**Kick-off: six-wheel rover with pan-tilt camera**

Robotics labs, universities and developers want a small rover that arrives ready to run ROS 2, and that they can then build on. It is a six-wheel rover with a lidar, a depth camera and a pan-tilt camera head. They will open it, rewire it and bolt things to it, so access counts as much as driving.

**Use**
- Indoors and on dry, firm ground. It turns on the spot.
- It carries 4 kg on the deck and 0.3 kg on the head.
- At least 1 m/s on the level. 20-degree ramps in short spells, fully loaded.
- It passes over debris 20 mm high and survives driving off a 20 mm sill.
- The head looks all round, and from 45 degrees down to straight up.
- The lidar sees freely over at least the front 240 degrees.
- Covers over the wheels keep trailing leads off. People lean on things: 100 N on a cover's edge, 50 N on the middle of the head.
- A hard start must not reset the computer.

**Limits**
- At most 280 mm long, 260 wide and 330 high in any head position; 3.2 kg without payload.
- It charges without being opened. The user can change the cells with a hex key.

**Must take**
- Jetson Orin Nano on its carrier: 100 x 79 mm, holes 86 x 58. Network, screen and one USB port stay free.
- D500 lidar, 38.6 mm square, 35 high.
- OAK-D Lite depth camera, 91 x 28 x 17.5, two M4 at 75.
- Deck accessories on M3 nuts for 6 mm T-slots; head accessories to MIL-STD-1913.

**Making**
We expect 2,000 a year. This is a middle-priced product: cost matters, but not before sturdiness. We are a sheet-metal and electronics shop. The volume pays for a few small moulds but no press dies, and assembly is by hand.

---

## What the loads ask

I assume 2.9 kg for the rover. With 4.3 kg of payload that is 7.2 kg, or 71 N.

- **Ramp:** 71 N × sin 20° = 24 N at the tyres.
- **Turning on the spot:** a tyre can ask no more than its grip. With friction of 0.6 and equal loads, that is 7.1 N a wheel.
- **Ridge or sill:** one pair of wheels can carry everything, 35 N each. I allow three times that for the landing.
- **Hands:** 50 N on the head and 100 N on a wheel cover.

## Six wheels, four motors

| Question | Chosen | Alternative, and why it loses |
|---|---|---|
| Steering | Skid steer | Steered corners must toe 44° to turn on the spot. A tyre then reaches about 41 mm toward the hull, which leaves 24. It also needs four more servos. |
| Driven wheels | Four corners | Two more motors would fill the middle, where the cells lie, and raise the stall draw from 17.4 to 22 A, over the 20 A fuse. |
| Computer | In a bay on the deck | In the hull the ports are shut in. As drawn, there are also just 26 mm between motor plugs and deck; the computer takes 23.5, so the driver board has no place. The higher deck that the sprung middle pair needs can cure only that. |
| Lidar | Ahead of the pan base | Behind it, the pan servo hides the view ahead. |
| Head's weight | On a thrust bearing | Hung on the servo's horn, a hand's 50 N goes into a 6 mm shaft in a plastic case. |

Tyres of 80.4 mm stand 85.5 apart, which leaves 5.1 mm between them. The corner wheels have no suspension: it would add arms and pivots at each of them.

Two motors stand back to back across the hull. Each reaches 59.5 mm behind its face; with 3 mm between them the hull is 122 mm wide inside. The idler units reach only 23.5 mm in, so three 18650 cells fit between them.

## Torque at each axis

| Axis | Needed | Given, rated / peak |
|---|---|---|
| Corner wheel, ramp | 24 N ÷ 4 × 40.2 mm = 0.24 N m | 0.17 / 0.5 |
| Corner wheel, turning | 7.1 N × 40.2 mm = 0.29 N m | 0.17 / 0.5 |
| Same, middle pair unloaded, as it nearly is once sprung | 0.6 × 17.7 N × 40.2 mm = 0.43 N m | 0.17 / 0.5 |
| Tilt, 45° down, payload centred 25 mm above the rail | 2.9 N × 62 mm + 0.04 for the head = 0.22 N m | 0.98 / 2.9 |
| Pan | bearing friction and inertia | 0.98 / 2.9 |

The 25 mm gear motors work above their rating on ramps and in turns, which is why both are short duty. A longer motor would widen the hull.

A brass coupler with a 12 mm hexagon joins each shaft to its rim. The idlers have the motor's screw pattern and shaft end, so coupler and wheel are shared.

## Hull and deck as tub and lid

The hull is a folded tub of 2 mm sheet. Motors, cells and supply board sit in it, and its underside is 24.5 mm above the floor. The deck rests on the hull's sides and is held by four M3 screws through its sloping ends.

The deck runs out over the wheels and turns down into skirts. It reaches the tyres' ends, 85.5 + 40.2 = 125.7 mm from the middle; ending over the corner axles, it would leave about 40 mm of each corner tyre open. A hand at the edge stands 48 mm outside the hull: 100 N × 48.2 mm = 4.8 N m. If only 60 mm of the deck's length resists, that is 120 MPa, below the roughly 190 MPa yield of 5052-H32.

Beside the sloping ends the covers' corners stand free. There the sheet bends most along a slanting line of 51.3 mm, from the slot beside the slope to the skirt: 100 N × 52.9 mm = 5.3 N m, or 155 MPa even without the skirt's help.

Two 10 x 20 slotted rails run along the deck. The computer's tray bridges them. Its posts stand over the rails' centre lines, so loads from above go straight down.

## Keeping the head steady

The pan servo hangs under a plate on 35 mm posts, 0.9 mm above the roof. The yoke rides on a 51105 thrust bearing. A hub centres the yoke and turns it through a dowel, but leaves its height free. One M5 screw on a wave washer holds the bearing shut with 30 N.

With the head level, the hand's load acts 21.2 mm from the axis and the balls run at 16.75. It tips with 50 × 4.45 = 0.22 N m; the preload resists with 30 × 16.75 = 0.50 N m.

The tilt servo is held on both sides. The fork is 0.4 mm wider than the servo, and the idler horn slides out to meet its leg, so the screws don't squeeze the case.

## Materials and processes

| Pieces | Material | Process, and what it asks |
|---|---|---|
| Hull, deck, pan plate | 5052, 2 mm | Laser and brake; inside radius of one thickness, open corners. The deck's slopes take tools that fit between its covers. The pan plate stays flat |
| Bay tray and cover, depth bracket, yoke, cradle, hood | 5052, 1.5 mm | Laser and brake; the yoke is bent over a mandrel, as its legs are too long for the brake |
| Deck rails, head rail | 6063-T6 | Extrusions, sawn, machined and deburred |
| Rim | PA6 | Moulded; two slides form the bead channels |
| Tyre, foam insert | Natural rubber, foam | Compression moulded; cut from tube |
| Coupler | Brass | Turned from hexagon bar |
| Idler housing, pan hub | 6061-T6 | Turned |
| Idler axle | 42CrMo4, tempered | Turned, flat milled |
| Two boards | FR4 | Etched and assembled |

Six to a rover makes 12,000 rims and tyres a year, which pays for their moulds. Sheet needs none.

Bought are the motors, servos, bearings, cells, computer, sensors, aerials and fasteners.

## Power and leads

Three cells give 11.1 V. With every drive stalled the rover draws 17.4 A; the fuse is 20 A and the protection trips at 23 A. The computer has its own 15 V step-up converter, good down to 7 V at the battery, so a sagging battery shouldn't reset it.

The leads to the head hang in open loops, enough for half a turn each way. A slip ring would allow endless panning, which nobody asked for.

Six sockets on the driver board's back look up through a hatch in the deck, so leads from bay and head are plugged from above.

## Building and opening it

1. Fit motors, idlers, supply board, cells and wheels to the hull. Motors go in tilted, over the one opposite.
2. Fit driver board, display, button and charging socket to the deck. Stand it on its nose, plug motors and battery, and screw it down.
3. Add rails, tray, computer, then the cover with its sensors.
4. Add pan drive, bearing, hub, yoke and head; plug the leads through the hatch.

For service, four screws free the deck with everything on it; the motor and battery leads unplug under it.

## Check against the brief

| Target | Verdict |
|---|---|
| 280 x 260 mm | Met: 251.4 x 230.4 |
| 330 mm high | Met: 282.5 over the aerials; 295 as the hood's front corner swings over |
| 3.2 kg | Not shown: the estimate of 2.9 kg leaves 0.3 kg for the sprung pair and the rack. To be summed with both, then weighed |
| 4 kg on deck | Missed for room, though strong enough: 20 N a rail × 20 mm to the hull's side = 0.4 N m, against the hand's 4.8; with the bay on, there is room only for low loads, and 4 kg hardly fits. Question to the buyer: may it ride beside the bay, below the lidar's view, on a rack over the wheel covers that is still to be worked out? |
| 0.3 kg on head | Met: 0.22 of 0.98 N m |
| 1 m/s | Met at 11.1 V: 32.5 rad/s × 40.2 mm = 1.3 m/s. At 9 V it is 1.05 m/s before any load, so to be tested with the cells nearly empty |
| 20° ramp, turning on the spot | Within peak torque; motor heating, fuses and grip to be tested |
| 20 mm debris | Met between the wheels: 24.5 mm clear. Missed under them: pushing the undriven middle pair up takes 1.7 times its load, by then nearly the whole weight, and the corners grip with 0.6 of theirs. That pair must be sprung, to rise 20 mm under at most a fifth of the empty rover's weight, 5.7 N; this lifts the deck about 19 mm, and the top to 314. Climbing over it to be tested |
| 20 mm sill | Not shown: landing, 106 N × 23.8 mm = 2.5 N m puts about 410 MPa into a motor's 4 mm shaft, more than plain steel bears. It needs a hardened shaft or a bearing outside the hull. To be tested, above all on the motors' shafts |
| Head's range | Met: ±180°, 45° down to 90° up |
| Lidar, front 240° | Met: about 275° to the first post; swinging leads to be tested |
| Wheel covers | Met: the deck's top covers all six tyres, out to their ends |
| 100 N on a cover | Partly missed: strong enough, at the corners too; the deck is 1.1 mm above the tyres and may touch them. But the covers' ends stand 40.2 mm past the corner axles, and a hand there tips an empty rover from 28.4 N × 85.5 ÷ 40.2 = 60 N. This stays open: ends 24 mm past the axles would hold 100 N, but bare 16 mm of tyre; the buyer must say which counts |
| 50 N on the head | Met at its middle with the head level, where the tilt servo briefly holds 50 N × 21.2 mm = 1.06 N m, just over its rating; at its front end, or with the head tilted down, the bearing opens until the screw stops it. At 45° down that pulls the pan servo's shaft with about 80 N; its maker must allow this, or the yoke needs its own hold-down |
| No reset at a hard start | To be tested |
| Charging, cells | Met: socket in the tail; four M3 screws |
| Given units, free ports | Met for the Jetson, holes 86 x 58, the depth camera, screws at 75, and the ports. The lidar is drawn 38.2 mm square, not 38.6; its 38.8 mm window must grow to 39.2 |
| Slots and head rail | Met: deck slots 6.2 mm wide; head rail 21.2 mm wide, with 5.35 mm slots every 10. The deck rails' ends stay open, so further nuts slide in with the deck in place; end caps screwed on from below would shut them out |
| Middle price | Not costed; to be done before release |
| Ready for ROS 2 | Open: the software is still to be set up and tried |

These are the trade-offs I accept:
- With the bay on, only 47 mm of each rail behind the tray and 30 mm ahead of it are free, and the bay's roof leaves at most 36 mm above them.
- Without suspension of its own, a corner wheel can lose grip on uneven ground.
- The skirts cover the wheel screws, so changing a wheel means lifting the deck.
- The lidar is blind over about 33° astern, behind the pan servo, and the posts and aerials add narrow shadows.
- Run time isn't sized. If the cells hold 2.5 Ah, 28 Wh lasts about 37 minutes at 45 W.

I haven't yet drawn the sprung middle pair or the rack, so the model that follows lacks them. I won't release it without the sprung pair, nor before the 4 kg has a place that the buyer accepts.

design.py (build123d, millimetres) builds the pieces and their assembly, and ends with product, the parts list, where each made piece names the folder of its shop programs. Its other words: bodies: what moves as one, the first standing still; joins: how the copies of a body hold; joints: a tree, each at 0 in the pose drawn; rolls: how it runs on the floor; cables: drawn only; order: each copy with the way it comes from, and how far; show: about six seconds of the product at work; along: threaded on before the wire is fixed; carries: the load of its use; yearly: how many are made in a year; spec: the ratings, loads, sizes and flows of such a product; drives: what moves each axis; tools: tool points with their payload. Part 1 of 3:

FILE: design.py
"""Six-wheel skid-steer rover with lidar, depth camera and a pan-tilt camera head. The nose points to +x, the left side to +y."""
import math

from build123d import *


# ---- Sheet and holes. Every bend has an inside radius of one thickness.
PLATE, SHEET = 2, 1.5
CLEAR = {2: 2.4, 2.5: 2.9, 3: 3.4, 4: 4.5}
CLINCH_HOLE = 4.2  # for self-clinching nuts and standoffs, M2.5 and M3
SMA_THREAD, SMA_PITCH, SMA_HOLE, SMA_L = 6.35, 0.706, 6.5, 11  # SMA, 1/4-36
BOARD, BOARD_POST, EDGING = 1.6, 8, 0.8

# ---- Running gear
WHEEL_R, HALF_BASE = 40.2, 85.5
HALF_TRACK = 87.25
SPOKES, SPOKE_W, DIMPLES, DIMPLE_R = 5, 9.5, 10, 22.4
RING_IN, RING_OUT, RING_FACE, RIM_WALL = 19, 25.5, 20.5, 2
RING_BACK = RING_FACE - RIM_WALL
BEAD_R, BEAD_IN, BEAD_STRETCH = 24, 15.8, 0.3  # each bead is stretched into a channel between a flange and a rib
BARREL_R, BEAD_RIB = BEAD_R + BEAD_STRETCH, (1, 1, 0.5)  # the rib's height, top and slope
HUB_R, HUB_SEAT, HUB_FLOOR, HEX_DEPTH = 8.6, 7.75, 2.5, 5
RIM_WEB = [(0, HUB_SEAT), (HUB_R + 0.5, HUB_SEAT), (RING_IN + 0.8, RING_BACK - 2), (RING_IN + 0.9, RING_BACK)]  # back of the dished web
TREAD_PITCHES = 10
CARCASS = [(BEAD_R, BEAD_IN), (BEAD_R, RING_BACK), (26, RING_BACK), (26.6, 20.6), (28.3, 21.25), (29.8, 20.5), (32, 20.5), (36.3, 19), (38.2, 14), (38.6, 0)]  # radius, half width
TYRE_ROOM = [(28.5, 17.9), (34.5, 17), (36, 13), (36.2, 0)]
LUGS = [  # section, arc, places within a pitch
    ([(33, 19.5), (33.3, 21), (37.6, 20.2), (39.4, 17), (39.7, 13), (37.5, 13)], 14, (-12,)),
    ([(35.2, 18.5), (35.5, 20.4), (37.6, 19.8), (39.2, 16.5), (39.4, 14), (37.2, 14)], 7, (7,)),
    ([(37.6, 11), (39.9, 11), (40.1, 5), (37.9, 5)], 10, (-3, 15)),
]
CENTRE_LUG, CENTRE_ARC = [(38, -3.2), (WHEEL_R, -3.2), (WHEEL_R, 3.2), (38, 3.2)], 14
FOAM_D, FOAM_BORE, FOAM_LENGTH = 71, 47, 28  # it grips the barrel
SHAFT_D, SHAFT_FLAT, SHAFT_END, FLAT_FROM = 3.97, 1.5, 14.5, 5  # 4 mm D shaft of a 25 mm gear motor
MOTOR_D, MOTOR_SCREWS, MOTOR_BOSS, GEARBOX, MOTOR_CAN = 24.4, 17, 7, 21, 31
MOTOR_SWING, KEYHOLE = 32, (4.6, 4)  # a motor goes in tilted, over the one opposite; its face then covers the keyhole
HEX_AF, COUPLER_D, COUPLER_L, COUPLER_ROUND, COUPLER_GAP = 12, 11, 30, 10, 4  # 12 mm wheel hexagon
COUPLER_BORE, BORE_DEPTH, TAP_DEPTH, SET_SCREW_AT = 4, 12, 10, 5.5
BEARING_D, BEARING_W, BEARING_BORE, SEAT_D = 11, 5, 5, 11.01  # 685
IDLER_D, IDLER_FLANGE, IDLER_TAIL, IDLER_L, SHOULDER_BORE = 24, 6, 13.6, 21, 9.5
COLLAR_D, JOURNAL_D, CLIP_D, CLIP_GROOVE, AXLE_PLAY, AXLE_END = 6.3, 4.98, 3.2, 0.65, 0.2, -23.5

# ---- Hull and deck
FLOOR_Z, DECK_Z, FLOOR_X, DECK_X = 24.5, 83.5, 94.5, 93
HULL_Y, NOSE_X, SKIRT_Y = 63, 111, 115.2
TAB_Y, TAB_W, TAB_L, TAB_HOLE = 50, 16, 13.5, 7.5
GLACIS_L, PANEL_AT, PANEL_Y, DISPLAY_SCREWS = 26.8, 16, 30, 34
COVER_X = HALF_BASE + WHEEL_R  # the wheel covers reach the tyres' ends
SKIRT = [(-COVER_X, -4), (-COVER_X, -7.3), (-107, -26), (-107, -42.5), (-100.3, -49.2), (86.5, -49.2), (COVER_X, -10), (COVER_X, -4)]
GILL_TOP, GILL_H, GILL_LEAN = -18.5, 3.8, 3.3
GILLS = [(-20.4, 2.1), (-14.7, 2.5), (-9.2, 3.2), (-3.3, 4), (3.7, 5.2), (11.7, 6)]  # start, width
LONG_GILL = [(20.6, -22.3), (44.3, -22.3), (48, -26.2), (69.5, -26.2), (76.3, GILL_TOP), (23.9, GILL_TOP)]
STUB_X = -50.5
HATCH_X, HATCH = -68, (20, 56, 4)  # the opening through which the bay's and the head's leads are plugged
BATTERY_CLIP = (-28, 70)
RAIL_L, RAIL_H = 144, 10  # the ends stay open, so that nuts slide in
RAIL_W, RAIL_Y, RAIL_SCREWS, RAIL_FLOOR, RAIL_VOID = 20, 43, (-60, 0, 60), 4, 3.2  # 1020 profile
RAIL_POCKET = (6, 1.9)  # sinks each screw's head under the slot's floor, so that a nut runs the whole rail
RAIL_SLOT = [(3.1, 10), (3.1, 8.5), (5, 8.5), (5, 6), (3, RAIL_FLOOR)]  # slot 6

# ---- Boards in the hull; sockets are given in the board's own frame
DRIVER_SIZE, DRIVER_HOLES, DRIVER_X, PIGTAIL_HOLE = (128, 80), (98, 70), -18, 6
DRIVER_SOCKETS = {"rear right": (0, 35), "front right": (26, 35), "rear left": (0, -35), "front left": (26, -35),
                  "battery": (48, 0), "charger": (58, -24), "button": (37, 7), "display": (-60, 0), "aerial": (4, 6)}
HATCH_PITCH = 8.5  # six sockets stand on the board's back and look up through the deck
HATCH_SOCKETS = {name: (HATCH_X - DRIVER_X, (2.5 - k) * HATCH_PITCH) for k, name in enumerate(("host power", "lamp", "pan", "tilt", "lidar", "host"))}
SUPPLY_SIZE, SUPPLY_HOLES, BATTERY_PADS, XT60_PITCH = (132, 72), (124, 64), (-59, -12), 7.2
CELL_D, CELL_L, CELL_X, CELL_PITCH, CELL_Z = 18.4, 65, 14, 22, 10.6  # 18650
HOLDER_PEGS = [(-36.13, 8, 2.4), (-27.62, -8, 3.45), (27.62, 8, 3.45)]  # x, y and hole of a Keystone 1042 holder
HOLDER_PLACES = [Pos(CELL_X, k * CELL_PITCH) * Rot(0, 0, 180 * (k == 0)) for k in (-1, 0, 1)]
THERMISTOR_AT, THERMISTOR_LEGS = (CELL_X, CELL_PITCH / 2), 2.54  # its bead lies between two cells, which squeeze its soft sleeve

# ---- Computer bay
TRAY_X, LIP_X = (-25, 42), (-13, 28.5)
TRAY_SCREWS = (-14, 31.6)
TRAY_Y, LIP_H = 51, 7
JETSON_X, JETSON_HOLES, JETSON_SIZE, JETSON_REAR = 8.8, (58, 86), (79, 100), -46  # Orin Nano carrier
LOW_POST, HIGH_POST, POST_AF = 8, 25, 4.5
PORT_Y = {"power": -42, "screen": -26, "head": -8, "depth": 9, "network": 26}
STUB_Y = PORT_Y["depth"]  # behind the two angled plugs that stay in, which leaves the screen, network and spare USB port free
TRAY_Z = DECK_Z + RAIL_H
JETSON_Z = TRAY_Z + SHEET + LOW_POST
ROOF_Z = JETSON_Z + BOARD + HIGH_POST + SHEET
ROOF_X, WING_DROP = (-71, 84.5), 19
ROOF_Y = 50
WING_L = WING_DROP * math.sqrt(2) - 2 * SHEET * (1 + math.tan(math.pi / 8))
UPPER_WING = [(-71, 0), (79, 0), (73, 5.3), (73, 11.6), (78, 16.6), (78, WING_L), (-67, WING_L), (-67, 15.2), (-71, 10.9)]
LOWER_WING = [(-67, 0), (78, 0), (78, 2.8), (62, 19), (-8, 19), (-12, 16), (-16.5, 14.8), (-16.5, 9.5), (-19.5, 6.3), (-63.5, 6.3), (-67, 2.8)]
VENT_L, VENT_W, VENT_PITCH, UPPER_VENTS, LOWER_VENTS = 17, 4, 19.4, (1.5, 10.2), (31, 8.2)
WING_HOLES, ROOF_NOTCHES, NOTCH_W = (-35.3, -27.3, 30.3, 38.3, 52.5), (-55.2, 46), 3.2
AERIAL_AT, KNUCKLE = (-63, 8.4), 31.4
LEAD_WINDOW = (18, 36, 4)
FAN_SLOTS = [((2, 0), 36, 4), ((8.5, 0), 36, 5), *(((15.5, y), 13, 5) for y in (-11.5, 11.5))]  # place, length, width: 430 mm2 of inlet for the fan, round the lidar's ear
LIDAR_X, LIDAR_W, LIDAR_EAR, LIDAR_EARS = 39.7, 38.2, 2.5, [(-23.4, 0), (-1.9, 23.4), (-1.9, -23.4)]
DEPTH_X, DEPTH_Z, DEPTH_SIZE, DEPTH_SCREWS = 67.8, 113.8, (17.5, 91, 28), 75  # OAK-D Lite
DEPTH_EYES = [(k * 37.5, 0) for k in (-1, 0, 1)]
DEPTH_SOCKET, USB_C = (20, 6), (8.4, 2.6, 6.5)  # in the camera's underside: to the left, ahead of its back
LOW_PLUG = (11, 4, 11)
BRACKET_Y, BRACKET_NUT = (23, 44), (-12.8, 33.5)

# ---- Pan and tilt; the head's sizes are taken from the tilt axis
PAN_X, PAN_POST, PAN_POSTS, CENTRING = -9, 35, (34, 50), (29.8, 37.8)
PAN_PLATE = [(21, 29), (-21, 29), (-35, 15), (-42.2, 15)]
THRUST_BORE, THRUST_D, THRUST_H, THRUST_WASHER = 25, 42, 11, 3.2  # 51105
SERVO_NOSE, SERVO_TAIL, SERVO_W, SERVO_STEP, SERVO_FACE = 10.1, 35.1, 24.7, 14.3, 16  # ST3215
HORN_D, HORN_FACE, HORN_T, HORN_PCD, HORN_RECESS = 19.2, 18.6, 2.5, 14, 7
SERVO_SCREW_Y, SERVO_SCREWS_OUT, SERVO_SCREWS_BACK, SERVO_SOCKET_X = 10.25, (8.3, 29), (8.3, 32.8), 14.4
STUB_D, STUB_END, SERVO_SEAMS = 5.6, 18.1, (-4.6, 8.5)
IDLER_FLOAT, FORK_LEAD = 0.4, 0.7  # the fork is so much wider than the servo, and the screws draw the idler horn out along its stub
SUNK_HEAD, SINK_D = (3.8, 1.2), 4.5  # ISO 7046 M2, whose cone runs out at 4.4
PLATE_Z = ROOF_Z + PAN_POST
PAN_SERVO_Z = PLATE_Z - SERVO_FACE
YOKE_Z = PLATE_Z + PLATE + THRUST_H
HUB_GAP, WAVE_GAP = 0.4, 0.8  # the yoke lies on the bearing alone, clear of the hub; the centre screw's travel takes up the stack's tolerance
HUB_L, HUB_BODY, HUB_FIT, HUB_PILOT = YOKE_Z - HUB_GAP - PAN_SERVO_Z - HORN_FACE, 24, 24.97, 0.8
HUB_SEAT_L, PILOT_D, HUB_POCKET, HUB_THREAD, HUB_CORE = THRUST_WASHER + 0.6, HORN_RECESS - 0.06, (6, 6.4), (5, 9), 4.2
SPIGOT_BORE, SPIGOT_D, SPIGOT_H = 7.5, 7.47, 1.5
DOWEL, DOWEL_AT, DOWEL_DEPTH, DOWEL_CORE, DOWEL_PRESS = (3, 8), (0, 9), 5.5, 2.8, 2.98
DOWEL_SLOT = (3.5, 3.03)  # it points at the spigot, so that the dowel only turns the yoke and the spigot alone centres it
YOKE_DISC, YOKE_H, YOKE_ROOT = 35.6, 43.1, 10.2
YOKE_LEG = [(YOKE_ROOT, 14.8), (-1.6, 26.6), (10.7, 38.9), (10.7, 46.5), (3.3, 54.2), (-4.3, 54.2), (-21.1, 36.9), (-21.1, 17.7), (-YOKE_ROOT, 6.8)]
TILT_Z = YOKE_Z + YOKE_H
WEB_X = 44
CHEEK_Z = (-11.2, 22.3)
RIGHT_CHEEK = [(5, CHEEK_Z[1]), (5, 9.5), (8, 6.8), (11.3, 6.8), (11.3, 12.4), (17.5, 12.4), (17.5, 9.3), (28.3, 9.3), (28.3, 11), (30.2, 11), (30.2, 7.2), (35.3, 7.2),
               (35.3, -7.2), (30.2, -7.2), (30.2, -10.5), (28.3, -10.5), (28.3, -9.4), (26.3, -9.4), (26.3, -11.7), (27.5, -13.2), (36, -13.2), (38, -11.2)]
LEFT_CHEEK = [(5, CHEEK_Z[1]), (5, 9.5), (7.5, 7.3), (26.5, 7.3), (26.5, -7.3), (25, -7.3), (25, -12), (26.2, -13.2), (36, -13.2), (38, -11.2)]
HOOD_TOP, HOOD_DROP, HOOD_X, HOOD_SCREWS = 32, 8, (-13.5, 65.5), [(15.4, 17.5), (35.4, 17.5)]
HOOD_Y = SERVO_FACE + 2 * SHEET
SHOULDER_L = HOOD_DROP * math.sqrt(2) - 4 * SHEET * math.tan(math.pi / 8)
SHOULDER = [(-9.4, 0), (65.5, 0), (65.5, 3), (61.7, 7.2), (61.7, SHOULDER_L), (-6.5, SHOULDER_L), (-9.4, 5.8)]
HOOD_SIDE = [(2.3, 14), (33, 14), (35.3, 11.7), (35.3, -8.3), (40, -13), (48, -13), (57.7, -2.8), (57.7, 16), (61.7, 20)]
LOUVRES, LOUVRE_AT, LOUVRE_PITCH, LOUVRE_RUN = 5, (39.5, 10), 3.4, 5.5
LENS_Z, LENS_END = 3.2, 66.3
LENS_R, LENS_SUNK = 4.6, 1.4
CAMERA_HOLES, CAMERA_POST, CAMERA_LEAD_Z, LAMP_Z, LAMP_L, LAMP_NOTCH = (18, 12), 8, 15.5, 24.7, 16, 6.2
CAMERA_SOCKET, CAMERA_TONGUE, CAMERA_PLUG, PLUG_WINDOW = (9, 4.6, 3.5), (7, 2.6, 3), (8, 4, 7), (9.6, 5.6, 1.5)
MICROPHONE_DROP = 13
CLIP_X, CLIP_DROP, CLIP_EYE, YOKE_CLIP_AT, YOKE_CLIP_DROP, YOKE_CLIP_EYE = 3.5, 8, (7, 4.4), (-3, 8.2), 3.5, (4.8, 1.6)
CAMERA_X = WEB_X - SHEET + CAMERA_POST
HEAD_RAIL_X, HEAD_RAIL_L, HEAD_SLOTS = 21.2, 56.3, 5
# MIL-STD-1913: slots 5.23 to 5.44 wide; the four 45 degree flanks touch a gauge of 19 x 2.74, whose lower edge lies 4.17 under the top
HEAD_SLOT_W, HEAD_SLOT_PITCH, HEAD_SLOT_DEPTH = 5.35, 10, 3
HEAD_RAIL_W, HEAD_RAIL_NECK, HEAD_RAIL_H, GAUGE, GAUGE_DROP = 21.2, 15.6, 9.35, (19, 2.74), 4.17
APEX_Y, APEX_Z = sum(GAUGE) / 2, HEAD_RAIL_H - GAUGE_DROP + GAUGE[1] / 2
HEAD_RAIL = [(HEAD_RAIL_NECK / 2, 0), (HEAD_RAIL_NECK / 2, APEX_Z - APEX_Y + HEAD_RAIL_NECK / 2),
             *((HEAD_RAIL_W / 2, APEX_Z + k * (APEX_Y - HEAD_RAIL_W / 2)) for k in (-1, 1)), (APEX_Y + APEX_Z - HEAD_RAIL_H, HEAD_RAIL_H)]
HEAD_RAIL_SCREWS = (-HEAD_SLOT_PITCH, HEAD_SLOT_PITCH)

UP, DOWN, AHEAD, BACK, LEFT, RIGHT = (0, 0, 1), (0, 0, -1), (1, 0, 0), (-1, 0, 0), (0, 1, 0), (0, -1, 0)
ON_BASE, ON_TOP = (Align.CENTER, Align.CENTER, Align.MIN), (Align.CENTER, Align.CENTER, Align.MAX)
SIDES = (-1, 1)


def corners(size, centre=(0, 0)):
    return [(centre[0] + i * size[0] / 2, centre[1] + j * size[1] / 2) for i in SIDES for j in SIDES]


def both_sides(half):
    """A closed outline from its half on the +x side of the sketch."""
    return [*half, *((-x, y) for x, y in reversed(half) if x)]


def both_edges(half):
    """A closed outline from its half on the +y side of the sketch."""
    return [*half, *((x, -y) for x, y in reversed(half) if y)]


def setback(angle, t):
    """From the outside corner of two flanges to where their bend begins."""
    return 2 * t * math.tan(math.radians(angle) / 2)


def beyond_bend(plane, edge, angle, t):
    """The bend's axis and the next flange's plane. A flange lies from z = 0 to t of its plane and is bent along y = edge, toward +z if the angle is positive."""
    axis_z = 2 * t if angle > 0 else -t
    axis = Axis(plane.from_local_coords((0, edge, axis_z)), plane.x_dir * math.copysign(1, angle))
    return axis, Plane(plane.location * Pos(0, edge, axis_z) * Rot(angle, 0, 0) * Pos(0, 0, -axis_z))


def fold(plane, edge, spans, angle, t):
    """Sheet metal feature: adds a bend over each span of x, and gives the plane of the next flange."""
    axis, flange = beyond_bend(plane, edge, angle, t)
    for x0, x1 in spans:
        section = Face(Wire.make_polygon([plane.from_local_coords((x, edge, z)) for x, z in ((x0, 0), (x1, 0), (x1, t), (x0, t))]))
        revolve(section, axis, abs(angle))
    return flange


def turned(profile):
    """Feature: a profile of (radius, z) revolved about z."""
    with BuildSketch(Plane.XZ) as section:
        Polygon(*profile, align=None)
    revolve(section.sketch, Axis.Z)


def hexagon(across_flats, z0, z1, mode=Mode.ADD):
    """Feature: a hexagon along z, with corners on x."""
    with BuildSketch(Plane.XY.offset(z0)) as section:
        RegularPolygon(across_flats / 2, 6, major_radius=False)
    extrude(section.sketch, z1 - z0, mode=mode)


def block(x, y, z, mode=Mode.ADD):
    """Feature: a box between pairs of coordinates."""
    with Locations((x[0], y[0], z[0])):
        Box(x[1] - x[0], y[1] - y[0], z[1] - z[0], align=Align.MIN, mode=mode)


def bore(places, d, z0, z1):
    """Feature: holes along z."""
    with Locations(*((x, y, z0) for x, y in places)):
        Cylinder(d / 2, z1 - z0, align=ON_BASE, mode=Mode.SUBTRACT)


CENTRE = [(0, 0)]
HORN_HOLES = corners((HORN_PCD / math.sqrt(2),) * 2)
MOTOR_HOLES = [(side * MOTOR_SCREWS / 2, 0) for side in SIDES]
RAIL_HOLES = [(x, side * RAIL_Y) for x in RAIL_SCREWS for side in SIDES]
TRAY_HOLES = [(x, side * RAIL_Y) for x in TRAY_SCREWS for side in SIDES]
JETSON_POSTS = corners(JETSON_HOLES, (JETSON_X, 0))
DRIVER_POSTS = corners(DRIVER_HOLES, (DRIVER_X, 0))
PIGTAIL_AT = (STUB_X - DRIVER_X, -STUB_Y)
THERMISTOR_HOLES = [(THERMISTOR_AT[0] + k * THERMISTOR_LEGS / 2, THERMISTOR_AT[1]) for k in SIDES]
BATTERY_HOLES = {pole: (BATTERY_PADS[0], BATTERY_PADS[1] + pole * XT60_PITCH / 2) for pole in SIDES}
FORK = {-1: HORN_FACE + IDLER_FLOAT, 1: HORN_FACE}
RIGHT_CHEEK_SCREWS = [(SERVO_SCREWS_BACK[0], SERVO_SCREW_Y), *((SERVO_SCREWS_BACK[1], k * SERVO_SCREW_Y) for k in SIDES)]
LEFT_CHEEK_SCREWS = [(SERVO_SCREWS_OUT[0], SERVO_SCREW_Y), *((SERVO_SCREWS_OUT[1], k * SERVO_SCREW_Y) for k in SIDES)]
PAN_SUNK, PAN_RAISED = ([(-x, k * SERVO_SCREW_Y) for k in SIDES] for x in SERVO_SCREWS_OUT)

DECK_FLAT = DECK_X - setback(45, PLATE)
GLACIS = {end: beyond_bend(Plane((0, 0, -PLATE), (0, -end, 0), UP), DECK_FLAT, -45, PLATE)[1] for end in SIDES}
TAB_CORNER = DECK_Z - FLOOR_Z - (NOSE_X - DECK_X) - PLATE * math.sqrt(2)
DECK_SCREW_AT = (NOSE_X - DECK_X) * math.sqrt(2) + PLATE - 2 * setback(45, PLATE) - TAB_HOLE
ROOF_FLAT = ROOF_Y - setback(45, SHEET)
WING = beyond_bend(Plane.XY.offset(-SHEET), ROOF_FLAT, -45, SHEET)[1]


# ================================================================ Chassis

def make_hull():
    """A tub with sloping bow and stern. The deck rests on its sides and is screwed to four tabs; it lifts off with all it carries, to reach cells, boards and wheels."""
    short, floor_y, end_y = setback(45, PLATE), HULL_Y - setback(90, PLATE), HULL_Y - PLATE - 0.5
    floor_x, rise, top, relief = FLOOR_X - short, NOSE_X - FLOOR_X, DECK_Z - PLATE - FLOOR_Z, PLATE
    bow_l, wall_l = rise * math.sqrt(2) - 2 * short, TAB_CORNER - rise - 2 * short
    tabs = [(side * TAB_Y - TAB_W / 2, side * TAB_Y + TAB_W / 2) for side in SIDES]
    with BuildPart() as hull:
        with BuildSketch():
            Rectangle(2 * floor_x, 2 * floor_y)
            with Locations(*corners((2 * floor_x, 2 * floor_y))):
                Circle(relief, mode=Mode.SUBTRACT)
            with Locations(*corners(SUPPLY_HOLES)):
                Circle(CLINCH_HOLE / 2, mode=Mode.SUBTRACT)
        extrude(amount=PLATE)
        fold(Plane.XY, floor_y, [(relief - floor_x, floor_x - relief)], 90, PLATE)
        with BuildSketch(Plane.XZ.offset(-HULL_Y)):
            Polygon(*both_sides([(FLOOR_X + 2 * PLATE, 2 * PLATE), (NOSE_X, rise), (NOSE_X, top - NOSE_X + DECK_FLAT), (DECK_FLAT, top)]), align=None)
            with Locations((0, WHEEL_R - FLOOR_Z)):
                with GridLocations(HALF_BASE, 0, 3, 1):
                    Circle(MOTOR_BOSS / 2 + 0.15, mode=Mode.SUBTRACT)
                    with Locations(*MOTOR_HOLES):
                        Circle(CLEAR[3] / 2, mode=Mode.SUBTRACT)
                with GridLocations(2 * HALF_BASE, 0, 2, 1), Locations((0, -KEYHOLE[1] / 2)):
                    SlotCenterToCenter(KEYHOLE[1], KEYHOLE[0], rotation=90, mode=Mode.SUBTRACT)
        extrude(amount=PLATE)
        mirror(about=Plane.XZ)
        bow = fold(Plane((0, 0, 0), RIGHT, UP), floor_x, [(relief - floor_y, floor_y - relief)], 45, PLATE)
        with BuildSketch(bow):
            Rectangle(2 * end_y, bow_l, align=(Align.CENTER, Align.MIN))
        extrude(amount=PLATE)
        wall = fold(bow, bow_l, [(-end_y, end_y)], 45, PLATE)
        with BuildSketch(wall):
            Rectangle(2 * end_y, wall_l, align=(Align.CENTER, Align.MIN))
        extrude(amount=PLATE)
        with BuildSketch(fold(wall, wall_l, tabs, 45, PLATE)):
            with GridLocations(2 * TAB_Y, 0, 2, 1):
                Rectangle(TAB_W, TAB_L, align=(Align.CENTER, Align.MIN))
                with Locations((0, TAB_HOLE)):
                    Circle(CLINCH_HOLE / 2, mode=Mode.SUBTRACT)
        extrude(amount=PLATE)
        mirror(about=Plane.YZ)
    return hull.part


def make_deck():
    """The lid of the hull: sloping nose and tail, and a skirt over each row of wheels."""
    top, top_y, rear, front = Plane.XY.offset(-PLATE), SKIRT_Y - setback(90, PLATE), SKIRT[0][0], SKIRT[-1][0]
    with BuildPart() as deck:
        slot_x, slot_y = DECK_FLAT - PLATE, HULL_Y + PLATE  # a slot parts each cover's end from the slope beside it
        with BuildSketch(top) as lid:
            Polygon(*both_edges([(DECK_FLAT, HULL_Y), (slot_x, HULL_Y), (slot_x, slot_y), (front, slot_y), (front, top_y),
                                 (rear, top_y), (rear, slot_y), (-slot_x, slot_y), (-slot_x, HULL_Y), (-DECK_FLAT, HULL_Y)]), align=None)
            fillet(lid.vertices().filter_by(lambda v: abs(v.X) > DECK_X and abs(v.Y) < top_y - 1), 3)
        extrude(amount=PLATE)
        fold(top, top_y, [(rear, front)], -90, PLATE)
        with BuildSketch(Plane.XZ.offset(-SKIRT_Y)) as skirt:
            Polygon(*SKIRT, align=None)
            fillet(skirt.vertices().filter_by(lambda v: v.Y < -5), 2)
            for x, w in GILLS:
                Polygon((x, GILL_TOP - GILL_H), (x + w, GILL_TOP - GILL_H), (x + w + GILL_LEAN, GILL_TOP), (x + GILL_LEAN, GILL_TOP), align=None, mode=Mode.SUBTRACT)
            Polygon(*LONG_GILL, align=None, mode=Mode.SUBTRACT)
        extrude(amount=PLATE)
        mirror(about=Plane.XZ)
        for end in SIDES:
            with BuildSketch(fold(Plane(top.origin, (0, -end, 0), UP), DECK_FLAT, [(-HULL_Y, HULL_Y)], -45, PLATE)) as glacis:
                Rectangle(2 * HULL_Y, GLACIS_L, align=(Align.CENTER, Align.MIN))
                fillet(glacis.vertices().group_by(Axis.Y)[-1], 2)
                with Locations(*((side * TAB_Y, DECK_SCREW_AT) for side in SIDES)):
                    Circle(CLEAR[3] / 2, mode=Mode.SUBTRACT)
            extrude(amount=PLATE)
        with BuildSketch(GLACIS[-1]):  # display, power button and charging socket
            with Locations((0, PANEL_AT)):
                RectangleRounded(25, 8, 1)
                with GridLocations(DISPLAY_SCREWS, 0, 2, 1):
                    Circle(CLEAR[2] / 2)
            for y, d in ((-PANEL_Y, 12.2), (PANEL_Y, 8.2)):
                with Locations((y, PANEL_AT)):
                    Circle(d / 2)
        extrude(amount=PLATE, mode=Mode.SUBTRACT)
        bore([*RAIL_HOLES, *DRIVER_POSTS], CLINCH_HOLE, -PLATE, 0)
        bore([(STUB_X, STUB_Y)], SMA_HOLE, -PLATE, 0)
        with BuildSketch(top):
            with Locations((HATCH_X, 0)):
                RectangleRounded(*HATCH)
        extrude(amount=PLATE, mode=Mode.SUBTRACT)
    return deck.part


def make_rail():
    with BuildPart() as rail:
        with BuildSketch(Plane.YZ) as section:
            Polygon(*both_sides([(RAIL_W / 2 - 1.5, 0), (RAIL_W / 2, 1.5), (RAIL_W / 2, RAIL_H), *RAIL_SLOT]), align=None)
            fillet(section.vertices().filter_by(lambda v: v.Y > RAIL_FLOOR), 0.4)
            with Locations((-7, 3.5), (7, 3.5)):
                Circle(RAIL_VOID / 2, mode=Mode.SUBTRACT)
        extrude(amount=RAIL_L / 2, both=True)
        with Locations(*((x, 0, RAIL_FLOOR) for x in RAIL_SCREWS)):
            CounterBoreHole(CLEAR[3] / 2, RAIL_POCKET[0] / 2, RAIL_POCKET[1], RAIL_FLOOR)
    return rail.part


def make_board(size, holes):
    with BuildPart() as board:
        with BuildSketch():
            RectangleRounded(*size, 3)
        extrude(amount=BOARD)
        bore(corners(holes), 2.7, 0, BOARD)
    return board.part


def make_driver_board():
    with BuildPart() as board:
        add(make_board(DRIVER_SIZE, DRIVER_HOLES))
        bore([PIGTAIL_AT], PIGTAIL_HOLE, 0, BOARD)
    return board.part


def make_supply_board():
    with BuildPart() as board:
        add(make_board(SUPPLY_SIZE, SUPPLY_HOLES))
        with Locations(*HOLDER_PLACES):
            for x, y, d in HOLDER_PEGS:
                with Locations((x, y, BOARD)):
                    Hole(d / 2)
        bore(THERMISTOR_HOLES, 0.7, 0, BOARD)
        bore(BATTERY_HOLES.values(), 3, 0, BOARD)
    return board.part


# ================================================================ Wheels; z points outward

def make_rim():
    """A dished five-spoke rim with a hexagon socket, and a channel for each of the tyre's beads."""
    hub_face, inside, (high, top, slope), rib = HUB_SEAT + HUB_FLOOR, BARREL_R - RIM_WALL, BEAD_RIB, BEAD_IN - 0.1
    channel = [(BARREL_R, rib - top - slope), (BARREL_R + high, rib - top), (BARREL_R + high, rib), (BARREL_R, rib), (BARREL_R, RING_BACK), (RING_OUT, RING_BACK)]
    with BuildPart() as rim:
        turned([*RIM_WEB, (inside, RING_BACK), (inside + 0.4, -RING_FACE), (RING_OUT - 0.8, -RING_FACE), (RING_OUT, 0.8 - RING_FACE), *((r, -z) for r, z in reversed(channel)), *channel,
                (RING_OUT - 0.1, RING_FACE), (RING_IN, RING_FACE), (RING_IN - 0.1, RING_BACK), (HUB_R - 0.5, hub_face), (0, hub_face)])
        fillet(rim.edges().filter_by(GeomType.CIRCLE).filter_by_position(Axis.Z, RING_BACK, RING_BACK).filter_by(lambda e: RING_IN < e.radius < BARREL_R - 1), 0.8)
        with BuildSketch() as windows:
            Circle(RING_IN - 0.3)
            with PolarLocations(0, SPOKES):
                Rectangle(RING_OUT, SPOKE_W, align=(Align.MIN, Align.CENTER), mode=Mode.SUBTRACT)
            fillet(windows.vertices().filter_by(lambda v: math.hypot(v.X, v.Y) < HUB_R), 2.5)
        extrude(amount=RING_FACE, mode=Mode.SUBTRACT)
        with BuildSketch(Plane.XY.offset(RING_BACK - 2)):
            with PolarLocations(0, SPOKES):
                with Locations((RING_IN - 0.9, -2.7), (RING_IN - 0.9, 2.7)):
                    Rectangle(2.6, 1.9)
        extrude(amount=RIM_WALL + 1.8, taper=1)
        with BuildSketch(Plane.XY.offset(HUB_SEAT)):
            RegularPolygon(HEX_AF / 2 + 1.7, 6, major_radius=False)
        extrude(amount=-HEX_DEPTH, taper=1)
        hexagon(HEX_AF + 0.2, HUB_SEAT - HEX_DEPTH, HUB_SEAT, Mode.SUBTRACT)
        bore(CENTRE, CLEAR[4], HUB_SEAT, hub_face)
        with Locations((0, 0, RING_FACE)):
            with PolarLocations(DIMPLE_R, DIMPLES, 180 / DIMPLES):
                Cylinder(1.3, 0.5, align=ON_TOP, mode=Mode.SUBTRACT)
    return rim.part


def make_tyre():
    """A hollow carcass with five rows of lugs; the two sides are staggered by half a pitch."""
    pitch = 360 / TREAD_PITCHES
    with BuildPart() as tyre:
        outside, inside = both_edges(CARCASS), both_edges(TYRE_ROOM)
        with BuildSketch(Plane.XZ) as carcass:
            Polygon(*outside, *reversed(inside), align=None)
            fillet(carcass.vertices().filter_by(lambda v: 27 < v.X < 30 and abs(v.Y) > 20), 1.5)
            fillet(carcass.vertices().filter_by(lambda v: v.X > 31 and abs(v.Y) > 1), 5)
        revolve(axis=Axis.Z)
        rows = [([(r, side * z) for r, z in section], arc, [a + pitch * (1 - side) / 4 for a in places]) for section, arc, places in LUGS for side in SIDES]
        for section, arc, places in [*rows, (CENTRE_LUG, CENTRE_ARC, (6, 6 + pitch / 2))]:
            with BuildPart(mode=Mode.PRIVATE) as lug:
                with BuildSketch(Plane.XZ):
                    Polygon(*section, align=None)
                revolve(axis=Axis.Z, revolution_arc=arc)
            with Locations(*(Rot(0, 0, k * pitch + a - arc / 2) for k in range(TREAD_PITCHES) for a in places)):
                add(lug.part)
    return tyre.part


def make_foam_insert():
    with BuildPart() as foam:
        Cylinder(FOAM_D / 2, FOAM_LENGTH)
        Cylinder(FOAM_BORE / 2, FOAM_LENGTH, mode=Mode.SUBTRACT)
    return foam.part


def make_coupler():
    """Clamped on the flat of a 4 mm shaft by a set screw; its hexagon drives the rim."""
    r, corner = COUPLER_D / 2, HEX_AF / math.sqrt(3)
    with BuildPart() as coupler:
        turned([(0, 0), (r - 0.4, 0), (r, 0.4), (r, COUPLER_ROUND), (corner + 0.1, COUPLER_ROUND), (corner + 0.1, COUPLER_L - 1.3), (corner - 1.2, COUPLER_L), (0, COUPLER_L)])
        hexagon(HEX_AF, 0, COUPLER_L, Mode.INTERSECT)
        bore(CENTRE, 3.3, 0, COUPLER_L)
        bore(CENTRE, COUPLER_BORE - 0.2, 0, BORE_DEPTH + 0.7)
        with Locations(Plane((0, 0, 0), z_dir=DOWN)):
            CounterSinkHole(COUPLER_BORE / 2, COUPLER_BORE / 2 + 0.3, BORE_DEPTH, 90)
        with Locations((0, 0, COUPLER_L)):
            CounterSinkHole(2, 2.3, TAP_DEPTH, 90)
        with Locations(Plane((0, 0, SET_SCREW_AT), z_dir=LEFT)):
            Cylinder(1.5, r, align=ON_BASE, mode=Mode.SUBTRACT)
    return coupler.part


def make_idler_housing():
    """Takes a bearing from each end, against a shoulder between them, and has the screw pattern of a motor."""
    seat, shoulder, tail, flange, lead = SEAT_D / 2, SHOULDER_BORE / 2, IDLER_TAIL / 2, IDLER_D / 2, 0.3
    with BuildPart() as housing:
        turned([(seat + lead, 0), (flange - 0.8, 0), (flange, -0.8), (flange, lead - IDLER_FLANGE), (flange - lead, -IDLER_FLANGE), (tail, -IDLER_FLANGE), (tail, lead - IDLER_L),
                (tail - lead, -IDLER_L), (seat + lead, -IDLER_L), (seat, lead - IDLER_L), (seat, BEARING_W - IDLER_L), (shoulder, BEARING_W - IDLER_L), (shoulder, -BEARING_W),
                (seat, -BEARING_W), (seat, -lead)])
        bore(MOTOR_HOLES, 3, -IDLER_FLANGE, 0)
    return housing.part


def make_idler_axle():
    """Its collar and its clip keep both bearings on the housing's shoulder."""
    journal, collar, pin, groove, lead = JOURNAL_D / 2, COLLAR_D / 2, SHAFT_D / 2, -IDLER_L - AXLE_PLAY, 0.3
    with BuildPart() as axle:
        turned([(0, SHAFT_END), (pin - lead, SHAFT_END), (pin, SHAFT_END - lead), (pin, COUPLER_GAP), (collar, COUPLER_GAP), (collar, 0), (journal, 0),
                (journal, groove), (CLIP_D / 2, groove), (CLIP_D / 2, groove - CLIP_GROOVE), (journal, groove - CLIP_GROOVE), (journal, AXLE_END + lead), (journal - lead, AXLE_END), (0, AXLE_END)])
        block((-pin, pin), (SHAFT_FLAT, pin + 1), (FLAT_FROM, SHAFT_END), Mode.SUBTRACT)
    return axle.part


# ================================================================ Computer bay

def make_bay_tray():
    """Bridges the rails and carries the computer; a lip stiffens each side. The heads of its standoffs' screws lie in the rails' slots and locate it."""
    flat = TRAY_Y - setback(90, SHEET)
    with BuildPart() as tray:
        with BuildSketch() as floor:
            Polygon(*both_edges([(TRAY_X[1], flat), (TRAY_X[0], flat)]), align=None)
            fillet(floor.vertices(), 2)
            with Locations((JETSON_X, 0)):  # air to the carrier's underside
                RectangleRounded(40, 50, 4, mode=Mode.SUBTRACT)
        extrude(amount=SHEET)
        fold(Plane.XY, flat, [LIP_X], 90, SHEET)
        with BuildSketch(Plane.XZ.offset(-TRAY_Y)):
            Polygon((LIP_X[0], 2 * SHEET), (LIP_X[1], 2 * SHEET), (LIP_X[1], LIP_H), (LIP_X[0], LIP_H), align=None)
        extrude(amount=SHEET)
        mirror(about=Plane.XZ)
        bore(JETSON_POSTS, CLEAR[2.5], 0, SHEET)
        bore(TRAY_HOLES, CLEAR[3], 0, SHEET)
    return tray.part


def make_bay_cover():
    """A roof with two vented wings that fold back under the computer."""
    roof, (rear, front), wing_front = Plane.XY.offset(-SHEET), ROOF_X, UPPER_WING[1][0]
    ends = [rear, *(x + k * NOTCH_W / 2 for x in ROOF_NOTCHES for k in SIDES), wing_front]
    with BuildPart() as cover:
        with BuildSketch(roof):
            Polygon(*both_edges([(front, ROOF_FLAT - 5.5), (wing_front, ROOF_FLAT), (rear, ROOF_FLAT)]), align=None)
            with Locations(*((x, side * ROOF_FLAT) for x in ROOF_NOTCHES for side in SIDES)):
                Circle(NOTCH_W / 2, mode=Mode.SUBTRACT)
        extrude(amount=SHEET)
        with BuildSketch(fold(roof, ROOF_FLAT, zip(ends[::2], ends[1::2]), -45, SHEET)):
            Polygon(*UPPER_WING, align=None)
            with Locations(UPPER_VENTS):
                with GridLocations(VENT_PITCH, 0, 3, 1):
                    SlotOverall(VENT_L, VENT_W, mode=Mode.SUBTRACT)
            with Locations(*((x, UPPER_VENTS[1]) for x in WING_HOLES)):
                Circle(CLEAR[3] / 2, mode=Mode.SUBTRACT)
            with Locations(*((x, 0) for x in ROOF_NOTCHES)):
                SlotOverall(2 * NOTCH_W, NOTCH_W, rotation=90, mode=Mode.SUBTRACT)
            with Locations(AERIAL_AT):
                Circle(SMA_HOLE / 2, mode=Mode.SUBTRACT)
        extrude(amount=SHEET)
        with BuildSketch(fold(WING, WING_L, [(LOWER_WING[0][0], LOWER_WING[1][0])], -90, SHEET)):
            Polygon(*LOWER_WING, align=None)
            with Locations(LOWER_VENTS):
                with GridLocations(VENT_PITCH, 0, 3, 1):
                    SlotOverall(VENT_L, VENT_W, mode=Mode.SUBTRACT)
        extrude(amount=SHEET)
        mirror(about=Plane.XZ)
        with BuildSketch(roof):  # windows for the lidar, the head's leads and the fan's air
            with Locations((LIDAR_X, 0)):
                RectangleRounded(LIDAR_W + 0.6, LIDAR_W + 0.6, 3)
            with Locations((PAN_X - SERVO_SOCKET_X, 0)):
                RectangleRounded(*LEAD_WINDOW)
            for place, length, width in FAN_SLOTS:
                with Locations(place):
                    SlotOverall(length, width, rotation=90)
        extrude(amount=SHEET, mode=Mode.SUBTRACT)
        bore([*JETSON_POSTS, *((LIDAR_X + x, y) for x, y in LIDAR_EARS)], CLEAR[2.5], -SHEET, 0)
        bore([*corners(PAN_POSTS, (PAN_X, 0)), *((DEPTH_X + BRACKET_NUT[0], side * BRACKET_NUT[1]) for side in SIDES)], CLEAR[3], -SHEET, 0)
    return cover.part


def make_depth_bracket():
    """Hangs the depth camera from the roof. Its origin lies under the roof, on the camera's back."""
    face, camera_z, (inner, outer) = Plane((0, 0, 0), RIGHT, BACK), DEPTH_Z - ROOF_Z + SHEET, BRACKET_Y
    with BuildPart() as bracket:
        with BuildSketch(face) as back:
            Polygon(*both_sides([(outer, -2 * SHEET), (outer, camera_z - 8)]), align=None)
            fillet(back.vertices().group_by(Axis.Y)[0], 3)
            with Locations((0, camera_z)):
                with GridLocations(DEPTH_SCREWS, 0, 2, 1):
                    Circle(CLEAR[4] / 2, mode=Mode.SUBTRACT)
        extrude(amount=SHEET)
        with BuildSketch(fold(face, -2 * SHEET, [(-outer, -inner), (inner, outer)], 90, SHEET)) as tabs:
            with GridLocations(inner + outer, 0, 2, 1):
                Rectangle(outer - inner, 16, align=(Align.CENTER, Align.MIN))
            fillet(tabs.vertices().group_by(Axis.Y)[-1], 3)
        extrude(amount=SHEET)
        bore([(BRACKET_NUT[0], side * BRACKET_NUT[1]) for side in SIDES], CLINCH_HOLE, -SHEET, 0)
    return bracket.part


# ================================================================ Pan and tilt

def make_pan_plate():
    with BuildPart() as plate:
        with BuildSketch() as outline:
            Polygon(*both_edges(PAN_PLATE), align=None)
            fillet(outline.vertices(), 3)
            Circle(HORN_D / 2 + 0.5, mode=Mode.SUBTRACT)
            with Locations((-15, 0)):  # locates the servo's motor hump
                RectangleRounded(22.6, 14.4, 1, mode=Mode.SUBTRACT)
        extrude(amount=PLATE)
        bore(corners(PAN_POSTS), CLEAR[3], 0, PLATE)
        bore(corners(CENTRING), 3, 0, PLATE)
        bore(PAN_RAISED, CLEAR[2], 0, PLATE)
        with Locations(*((x, y, PLATE) for x, y in PAN_SUNK)):
            CounterSinkHole(CLEAR[2] / 2, SINK_D / 2, PLATE, 90)
    return plate.part


def make_pan_hub():
    """Screwed to the pan servo's horn. It centres the bearing's shaft washer and the yoke, and drives the yoke by a dowel without fixing its height."""
    body, seat, pilot, spigot, seat_z, top, lead = HUB_BODY / 2, HUB_FIT / 2, PILOT_D / 2, SPIGOT_D / 2, HUB_L - HUB_SEAT_L, HUB_L + SPIGOT_H, 0.3
    with BuildPart() as hub:
        turned([(0, -HUB_PILOT), (pilot - lead, -HUB_PILOT), (pilot, lead - HUB_PILOT), (pilot, 0), (body - lead, 0), (body, lead), (body, seat_z - 0.5),
                (seat, seat_z), (seat, HUB_L - lead), (seat - lead, HUB_L), (spigot, HUB_L), (spigot, top - lead), (spigot - lead, top), (0, top)])
        bore(CENTRE, HUB_CORE, -HUB_PILOT, top)
        bore(CENTRE, HUB_THREAD[0], top - HUB_THREAD[1], top)
        bore(HORN_HOLES, CLEAR[3], 0, HUB_L)
        bore(HORN_HOLES, HUB_POCKET[0], HUB_L - HUB_POCKET[1], HUB_L)
        bore([DOWEL_AT], DOWEL_CORE, 0, HUB_L)
        bore([DOWEL_AT], DOWEL_PRESS, HUB_L - DOWEL_DEPTH, HUB_L)
    return hub.part


def make_yoke():
    """Its crooked legs leave room for the servo plug at 45 degrees down, and for the hood at 90 degrees up. Their tips are chamfered inside, to lead the horns in."""
    root, tip = 2 * SHEET, max(z for _, z in YOKE_LEG)
    with BuildPart() as yoke:
        with BuildSketch():
            Circle(YOKE_DISC / 2)
            with Locations((0, -IDLER_FLOAT / 2)):
                Rectangle(YOKE_DISC, sum(FORK.values()) - 2 * SHEET, mode=Mode.INTERSECT)
                Rectangle(2 * YOKE_ROOT, sum(FORK.values()) - 2 * SHEET)
        extrude(amount=SHEET)
        for side, inner in FORK.items():
            fold(Plane((0, 0, 0), (side, 0, 0), UP), inner - SHEET, [(-YOKE_ROOT, YOKE_ROOT)], 90, SHEET)
            with BuildSketch(Plane.XZ.offset(-side * inner)) as leg:
                Polygon((YOKE_ROOT, root), *YOKE_LEG, (-YOKE_ROOT, root), align=None)
                fillet(leg.vertices().filter_by(lambda v: v.Y > root + 1), 2.5)
                with BuildSketch(mode=Mode.SUBTRACT):
                    with Locations((0, YOKE_H)):
                        Circle(5.8)
                        with Locations(*HORN_HOLES):
                            Circle(2.9, mode=Mode.SUBTRACT)
                            Circle(1.6)
            extrude(amount=-side * SHEET)
            with BuildSketch(Plane.YZ):
                Polygon((side * inner, tip), (side * inner, tip - FORK_LEAD), (side * (inner + FORK_LEAD), tip), align=None)
            extrude(amount=YOKE_ROOT, both=True, mode=Mode.SUBTRACT)
        bore(CENTRE, SPIGOT_BORE, 0, SHEET)
        with BuildSketch():
            with Locations(DOWEL_AT):
                SlotOverall(*DOWEL_SLOT, rotation=90)
        extrude(amount=SHEET, mode=Mode.SUBTRACT)
    return yoke.part

def make_servo_cradle():
    """A U round the tail of the tilt servo. Its web carries camera and spotlight, its cheeks the hood."""
    flat, cheek_x, (low, high) = SERVO_FACE - SHEET, WEB_X - 2 * SHEET, CHEEK_Z
    with BuildPart() as cradle:
        with BuildSketch(Plane.YZ.offset(WEB_X - SHEET)):
            Polygon(*both_sides([(flat - 2, low - 1.8), (flat, low), (flat, high), (7, LAMP_Z + 5.5)]), align=None)
            with Locations(*corners(CAMERA_HOLES, (0, LENS_Z))):
                Circle(CLINCH_HOLE / 2, mode=Mode.SUBTRACT)
            with Locations((0, CAMERA_LEAD_Z)):  # the camera's plug goes in through it
                RectangleRounded(*PLUG_WINDOW, mode=Mode.SUBTRACT)
            with Locations((0, LAMP_Z + LAMP_NOTCH / 2)):  # open above, for the spotlight with its nut and lead on
                SlotCenterToCenter(LAMP_NOTCH, LAMP_NOTCH, rotation=90, mode=Mode.SUBTRACT)
        extrude(amount=SHEET)
        for side, outline, screws in ((-1, RIGHT_CHEEK, RIGHT_CHEEK_SCREWS), (1, LEFT_CHEEK, LEFT_CHEEK_SCREWS)):
            fold(Plane((WEB_X, 0, 0), (0, 0, side), BACK), flat, [(side * low, side * high)], 90, SHEET)
            with BuildSketch(Plane.XZ.offset(-side * SERVO_FACE)):
                Polygon((cheek_x, high), *outline, (cheek_x, low), align=None)
                with Locations(*HOOD_SCREWS):
                    Circle(CLINCH_HOLE / 2, mode=Mode.SUBTRACT)
            extrude(amount=-side * SHEET)
            with Locations(*(Plane((x, side * (SERVO_FACE + SHEET), z), z_dir=(0, side, 0)) for x, z in screws)):
                CounterSinkHole(CLEAR[2] / 2, SINK_D / 2, SHEET, 90)
    return cradle.part


def make_hood():
    top, short = Plane.XY.offset(HOOD_TOP - SHEET), setback(45, SHEET)
    flat, side_z, (tail, front), rear = HOOD_Y - HOOD_DROP - short, HOOD_TOP - HOOD_DROP - short, HOOD_X, SHOULDER[0][0]
    side_front, side_rear = SHOULDER[4][0], SHOULDER[5][0]
    with BuildPart() as hood:
        with BuildSketch(top):
            Polygon(*both_edges([(front, flat), (rear, flat), (tail, flat - 4)]), align=None)
        extrude(amount=SHEET)
        shoulder = fold(top, flat, [(rear, front)], -45, SHEET)
        with BuildSketch(shoulder):
            Polygon(*SHOULDER, align=None)
        extrude(amount=SHEET)
        fold(shoulder, SHOULDER_L, [(side_rear, side_front)], -45, SHEET)
        with BuildSketch(Plane.XZ.offset(-HOOD_Y)) as cheek:
            Polygon((side_rear, side_z), *HOOD_SIDE, (side_front, side_z), align=None)
            fillet(cheek.vertices().filter_by(lambda v: v.Y < side_z - 1), 1.5)
            with Locations(*HOOD_SCREWS):
                Circle(CLEAR[2.5] / 2, mode=Mode.SUBTRACT)
            with Locations(*((LOUVRE_AT[0], LOUVRE_AT[1] - k * LOUVRE_PITCH) for k in range(LOUVRES))):
                Polygon((0, 0), (0, -LOUVRE_PITCH / 2), (LOUVRE_RUN, -LOUVRE_RUN - LOUVRE_PITCH / 2), (LOUVRE_RUN, -LOUVRE_RUN), align=None, mode=Mode.SUBTRACT)
        extrude(amount=SHEET)
        mirror(about=Plane.XZ)
        bore([(HEAD_RAIL_X + x, 0) for x in HEAD_RAIL_SCREWS], CLEAR[3], HOOD_TOP - SHEET, HOOD_TOP)
    return hood.part


def make_head_rail():
    with BuildPart() as rail:
        with BuildSketch(Plane.YZ):
            Polygon(*both_sides(HEAD_RAIL), align=None)
        extrude(amount=HEAD_RAIL_L / 2, both=True)
        with Locations((0, 0, HEAD_RAIL[-1][1])):
            with GridLocations(HEAD_SLOT_PITCH, 0, HEAD_SLOTS, 1):
                Box(HEAD_SLOT_W, 30, HEAD_SLOT_DEPTH, align=ON_TOP, mode=Mode.SUBTRACT)
        bore([(x, 0) for x in HEAD_RAIL_SCREWS], 3, 0, HEAD_RAIL[-1][1])
    return rail.part


# ================================================================ Bought units

ENCODER_Z = -GEARBOX - MOTOR_CAN - 1.5


def make_gear_motor():
    r = MOTOR_D / 2
    with BuildPart() as motor:
        turned([(2, 2.5), (MOTOR_BOSS / 2, 2.5), (MOTOR_BOSS / 2, 0), (r - 0.6, 0), (r, -0.6), (r, -GEARBOX), (r - 1, -GEARBOX), (r, -GEARBOX - 1), (r, ENCODER_Z + 1.5),
                (4, ENCODER_Z + 1.5), (4, ENCODER_Z), (r, ENCODER_Z), (r, ENCODER_Z - BOARD), (7, ENCODER_Z - BOARD), (7, ENCODER_Z - 5), (0, ENCODER_Z - 5), (0, -10.1), (2, -10.1)])
        block((-7, 7), (8, 15), (ENCODER_Z - 6, ENCODER_Z - BOARD))
        bore(MOTOR_HOLES, 3, -5.5, 0)
    return motor.part


def make_motor_shaft():
    with BuildPart() as shaft:
        turned([(0, -10), (SHAFT_D / 2, -10), (SHAFT_D / 2, SHAFT_END - 0.3), (SHAFT_D / 2 - 0.3, SHAFT_END), (0, SHAFT_END)])
        block((-2, 2), (SHAFT_FLAT, 2), (FLAT_FROM, SHAFT_END), Mode.SUBTRACT)
    return shaft.part


def make_servo():
    """The output is at +z, the idler stub and the sockets at -z, the tail at +x."""
    with BuildPart() as servo:
        with BuildSketch() as outline:
            with Locations((-SERVO_NOSE, 0)):
                Rectangle(SERVO_NOSE + SERVO_TAIL, SERVO_W, align=(Align.MIN, Align.CENTER))
            chamfer(outline.vertices().group_by(Axis.X)[0], 2.5)
            fillet(outline.vertices().group_by(Axis.X)[-1], 1.5)
        extrude(amount=SERVO_FACE, both=True)
        for z in (SERVO_STEP, -SERVO_FACE):
            block((-SERVO_NOSE, 6), (-SERVO_W, SERVO_W), (z, z + SERVO_FACE - SERVO_STEP), Mode.SUBTRACT)
            bore(CENTRE, HORN_D + 1, z, z + SERVO_FACE - SERVO_STEP)
        for z in SERVO_SEAMS:  # between the case and its two covers
            with BuildSketch(Plane.XY.offset(z)):
                add(outline.sketch)
                add(offset(outline.sketch, -0.3, mode=Mode.PRIVATE), mode=Mode.SUBTRACT)
            extrude(amount=0.4, mode=Mode.SUBTRACT)
        block((11, 26), (-7, 7), (SERVO_FACE, SERVO_FACE + 1.2))
        block((18, 29.9), (-9, 9), (-SERVO_FACE - 1.5, -SERVO_FACE))
        block((21.8, 27.5), (-6, 6), (-SERVO_FACE - 1.5, -SERVO_FACE - 1.2), Mode.SUBTRACT)
        block((SERVO_SOCKET_X - 2.8, SERVO_SOCKET_X + 2.8), (-10.2, 10.2), (-SERVO_FACE, -10), Mode.SUBTRACT)
        turned([(0, -SERVO_STEP), (STUB_D / 2, -SERVO_STEP), (STUB_D / 2, -STUB_END), (0, -STUB_END)])
        bore(CENTRE, 3, -STUB_END, 6.5 - STUB_END)
        bore(CENTRE, 6, 8, SERVO_STEP)
        bore([(x, k * SERVO_SCREW_Y) for x in SERVO_SCREWS_OUT for k in SIDES], 2, SERVO_FACE - 6, SERVO_FACE)
        bore([(x, k * SERVO_SCREW_Y) for x in SERVO_SCREWS_BACK for k in SIDES], 2, -SERVO_FACE, 6 - SERVO_FACE)
    return servo.part


def make_servo_output():
    back = HORN_FACE - HORN_T
    with BuildPart() as output:
        turned([(0, 8.1), (2.97, 8.1), (2.97, SERVO_STEP + 0.1), (4.5, SERVO_STEP + 0.1), (4.5, back), (HORN_D / 2, back), (HORN_D / 2, HORN_FACE - 0.3), (HORN_D / 2 - 0.3, HORN_FACE),
                (HORN_RECESS / 2, HORN_FACE), (HORN_RECESS / 2, HORN_FACE - 1), (0, HORN_FACE - 1)])
        bore(HORN_HOLES, 3, back, HORN_FACE)
    return output.part


def make_idler_horn():
    """Turns and slides on the servo's stub; the head of the idler screw keeps it on."""
    back, hole, floor = HORN_T - HORN_FACE, STUB_D / 2 + 0.03, 1.1 - HORN_FACE
    with BuildPart() as horn:
        turned([(hole, -SERVO_STEP - 0.1), (4.5, -SERVO_STEP - 0.1), (4.5, back), (HORN_D / 2, back), (HORN_D / 2, 0.3 - HORN_FACE), (HORN_D / 2 - 0.3, -HORN_FACE),
                (3.4, -HORN_FACE), (3.4, floor), (hole, floor)])
        bore(HORN_HOLES, 3, -HORN_FACE, back)
    return horn.part


def make_servo_socket():
    with BuildPart() as socket:
        with Locations((SERVO_SOCKET_X, 0, -SERVO_FACE)):
            Box(5.6, 20.4, 6, align=ON_BASE)
            with GridLocations(0, 10, 1, 2):
                Box(4, 8.6, 5, align=ON_BASE, mode=Mode.SUBTRACT)
                with Locations(*((0, k * 2.5, 5) for k in (-1, 0, 1))):
                    Cylinder(0.45, 4, align=ON_TOP)
    return socket.part


def make_servo_plug():
    with BuildPart() as plug:
        Box(4 + PLUG_GRIP, 8.6, 4.8, align=ON_BASE)
        Box(5.4, 9.6, 2.5, align=ON_TOP)
        bore([(0, k * 2.5) for k in (-1, 0, 1)], 1, 0.5, 4.8)
    return plug.part


def make_thrust_race():
    """Housing washer, cage and balls."""
    pitch_r = (THRUST_BORE + THRUST_D) / 4
    with BuildPart() as race:
        turned([(13, 0), (THRUST_D / 2 - 0.5, 0), (THRUST_D / 2, 0.5), (THRUST_D / 2, THRUST_WASHER), (13, THRUST_WASHER)])
        turned([(13.4, 4.7), (20.2, 4.7), (20.2, 6.3), (13.4, 6.3)])
        with Locations((0, 0, THRUST_H / 2)):
            with PolarLocations(pitch_r, 16):
                Sphere(2.75)
    return race.part


def make_thrust_washer():
    under = THRUST_H - THRUST_WASHER
    with BuildPart() as washer:
        turned([(THRUST_BORE / 2, under), (THRUST_D / 2, under), (THRUST_D / 2, THRUST_H - 0.5), (THRUST_D / 2 - 0.5, THRUST_H), (THRUST_BORE / 2, THRUST_H)])
        with Locations((0, 0, THRUST_H / 2)):
            Torus((THRUST_BORE + THRUST_D) / 4, 2.77, mode=Mode.SUBTRACT)
    return washer.part


def make_head_camera():
    """A board camera with an M12 lens; z = 0 is the board's back."""
    end = LENS_END - CAMERA_X
    with BuildPart() as camera:
        with BuildSketch():
            RectangleRounded(25, 30, 1.5)
        extrude(amount=BOARD)
        block((-6.4, 6.4), (-6.4, 6.4), (BOARD, 6))
        turned([(0, 6), (6.4, 6), (6.4, 9), (5.7, 9), (5.7, end - 3.7), (6.7, end - 3.4), (6.7, end - 0.4), (6.3, end), (LENS_R, end), (LENS_R, end - LENS_SUNK), (0, end - LENS_SUNK)])
        with Locations((0, CAMERA_LEAD_Z - LENS_Z, -CAMERA_SOCKET[2])):
            Box(*CAMERA_SOCKET, align=ON_BASE)
            Box(*CAMERA_TONGUE, align=ON_BASE, mode=Mode.SUBTRACT)
        bore([(0, -MICROPHONE_DROP)], 2.4, 0, BOARD)
        bore(corners(CAMERA_HOLES), 2.7, 0, BOARD)
    return camera.part


def make_lens():
    """The front glass of a camera or lamp."""
    with BuildPart() as lens:
        with BuildSketch(Plane.XZ):
            with BuildLine():
                Polyline((0, LENS_SUNK), (0, 0), (LENS_R, 0), (LENS_R, 0.4))
                TangentArc((0, LENS_SUNK), (LENS_R, 0.4), tangent=(1, 0))
            make_face()
        revolve(axis=Axis.Z)
    return lens.part


def make_spotlight():
    with BuildPart() as lamp:
        turned([(0, -6), (3, -6), (3, 0), (5, 0), (5, LAMP_L), (LENS_R, LAMP_L), (LENS_R, LAMP_L - LENS_SUNK), (0, LAMP_L - LENS_SUNK)])
    return lamp.part


def make_lidar():
    """z = 0 is the top of the three ears, which lie under the roof."""
    with BuildPart() as lidar:
        with BuildSketch(Plane.XY.offset(-LIDAR_EAR)):
            RectangleRounded(LIDAR_W, LIDAR_W, 3.5)
            for x, y in LIDAR_EARS:
                SlotCenterPoint((x * 0.8, y * 0.8), (x, y), 6.5)
        extrude(amount=LIDAR_EAR)
        with BuildSketch():
            RectangleRounded(LIDAR_W, LIDAR_W, 3.5)
        extrude(amount=20.2, taper=2.2)
        turned([(0, 20.2), (17.1, 20.2), (16.8, 32.4), (16.3, 32.9), (0, 32.9)])
        bore(LIDAR_EARS, 2.7, -LIDAR_EAR, 0)
    return lidar.part


DEPTH_PORT = Plane((DEPTH_SOCKET[0], -DEPTH_SIZE[2] / 2, DEPTH_SOCKET[1]), AHEAD, RIGHT).location
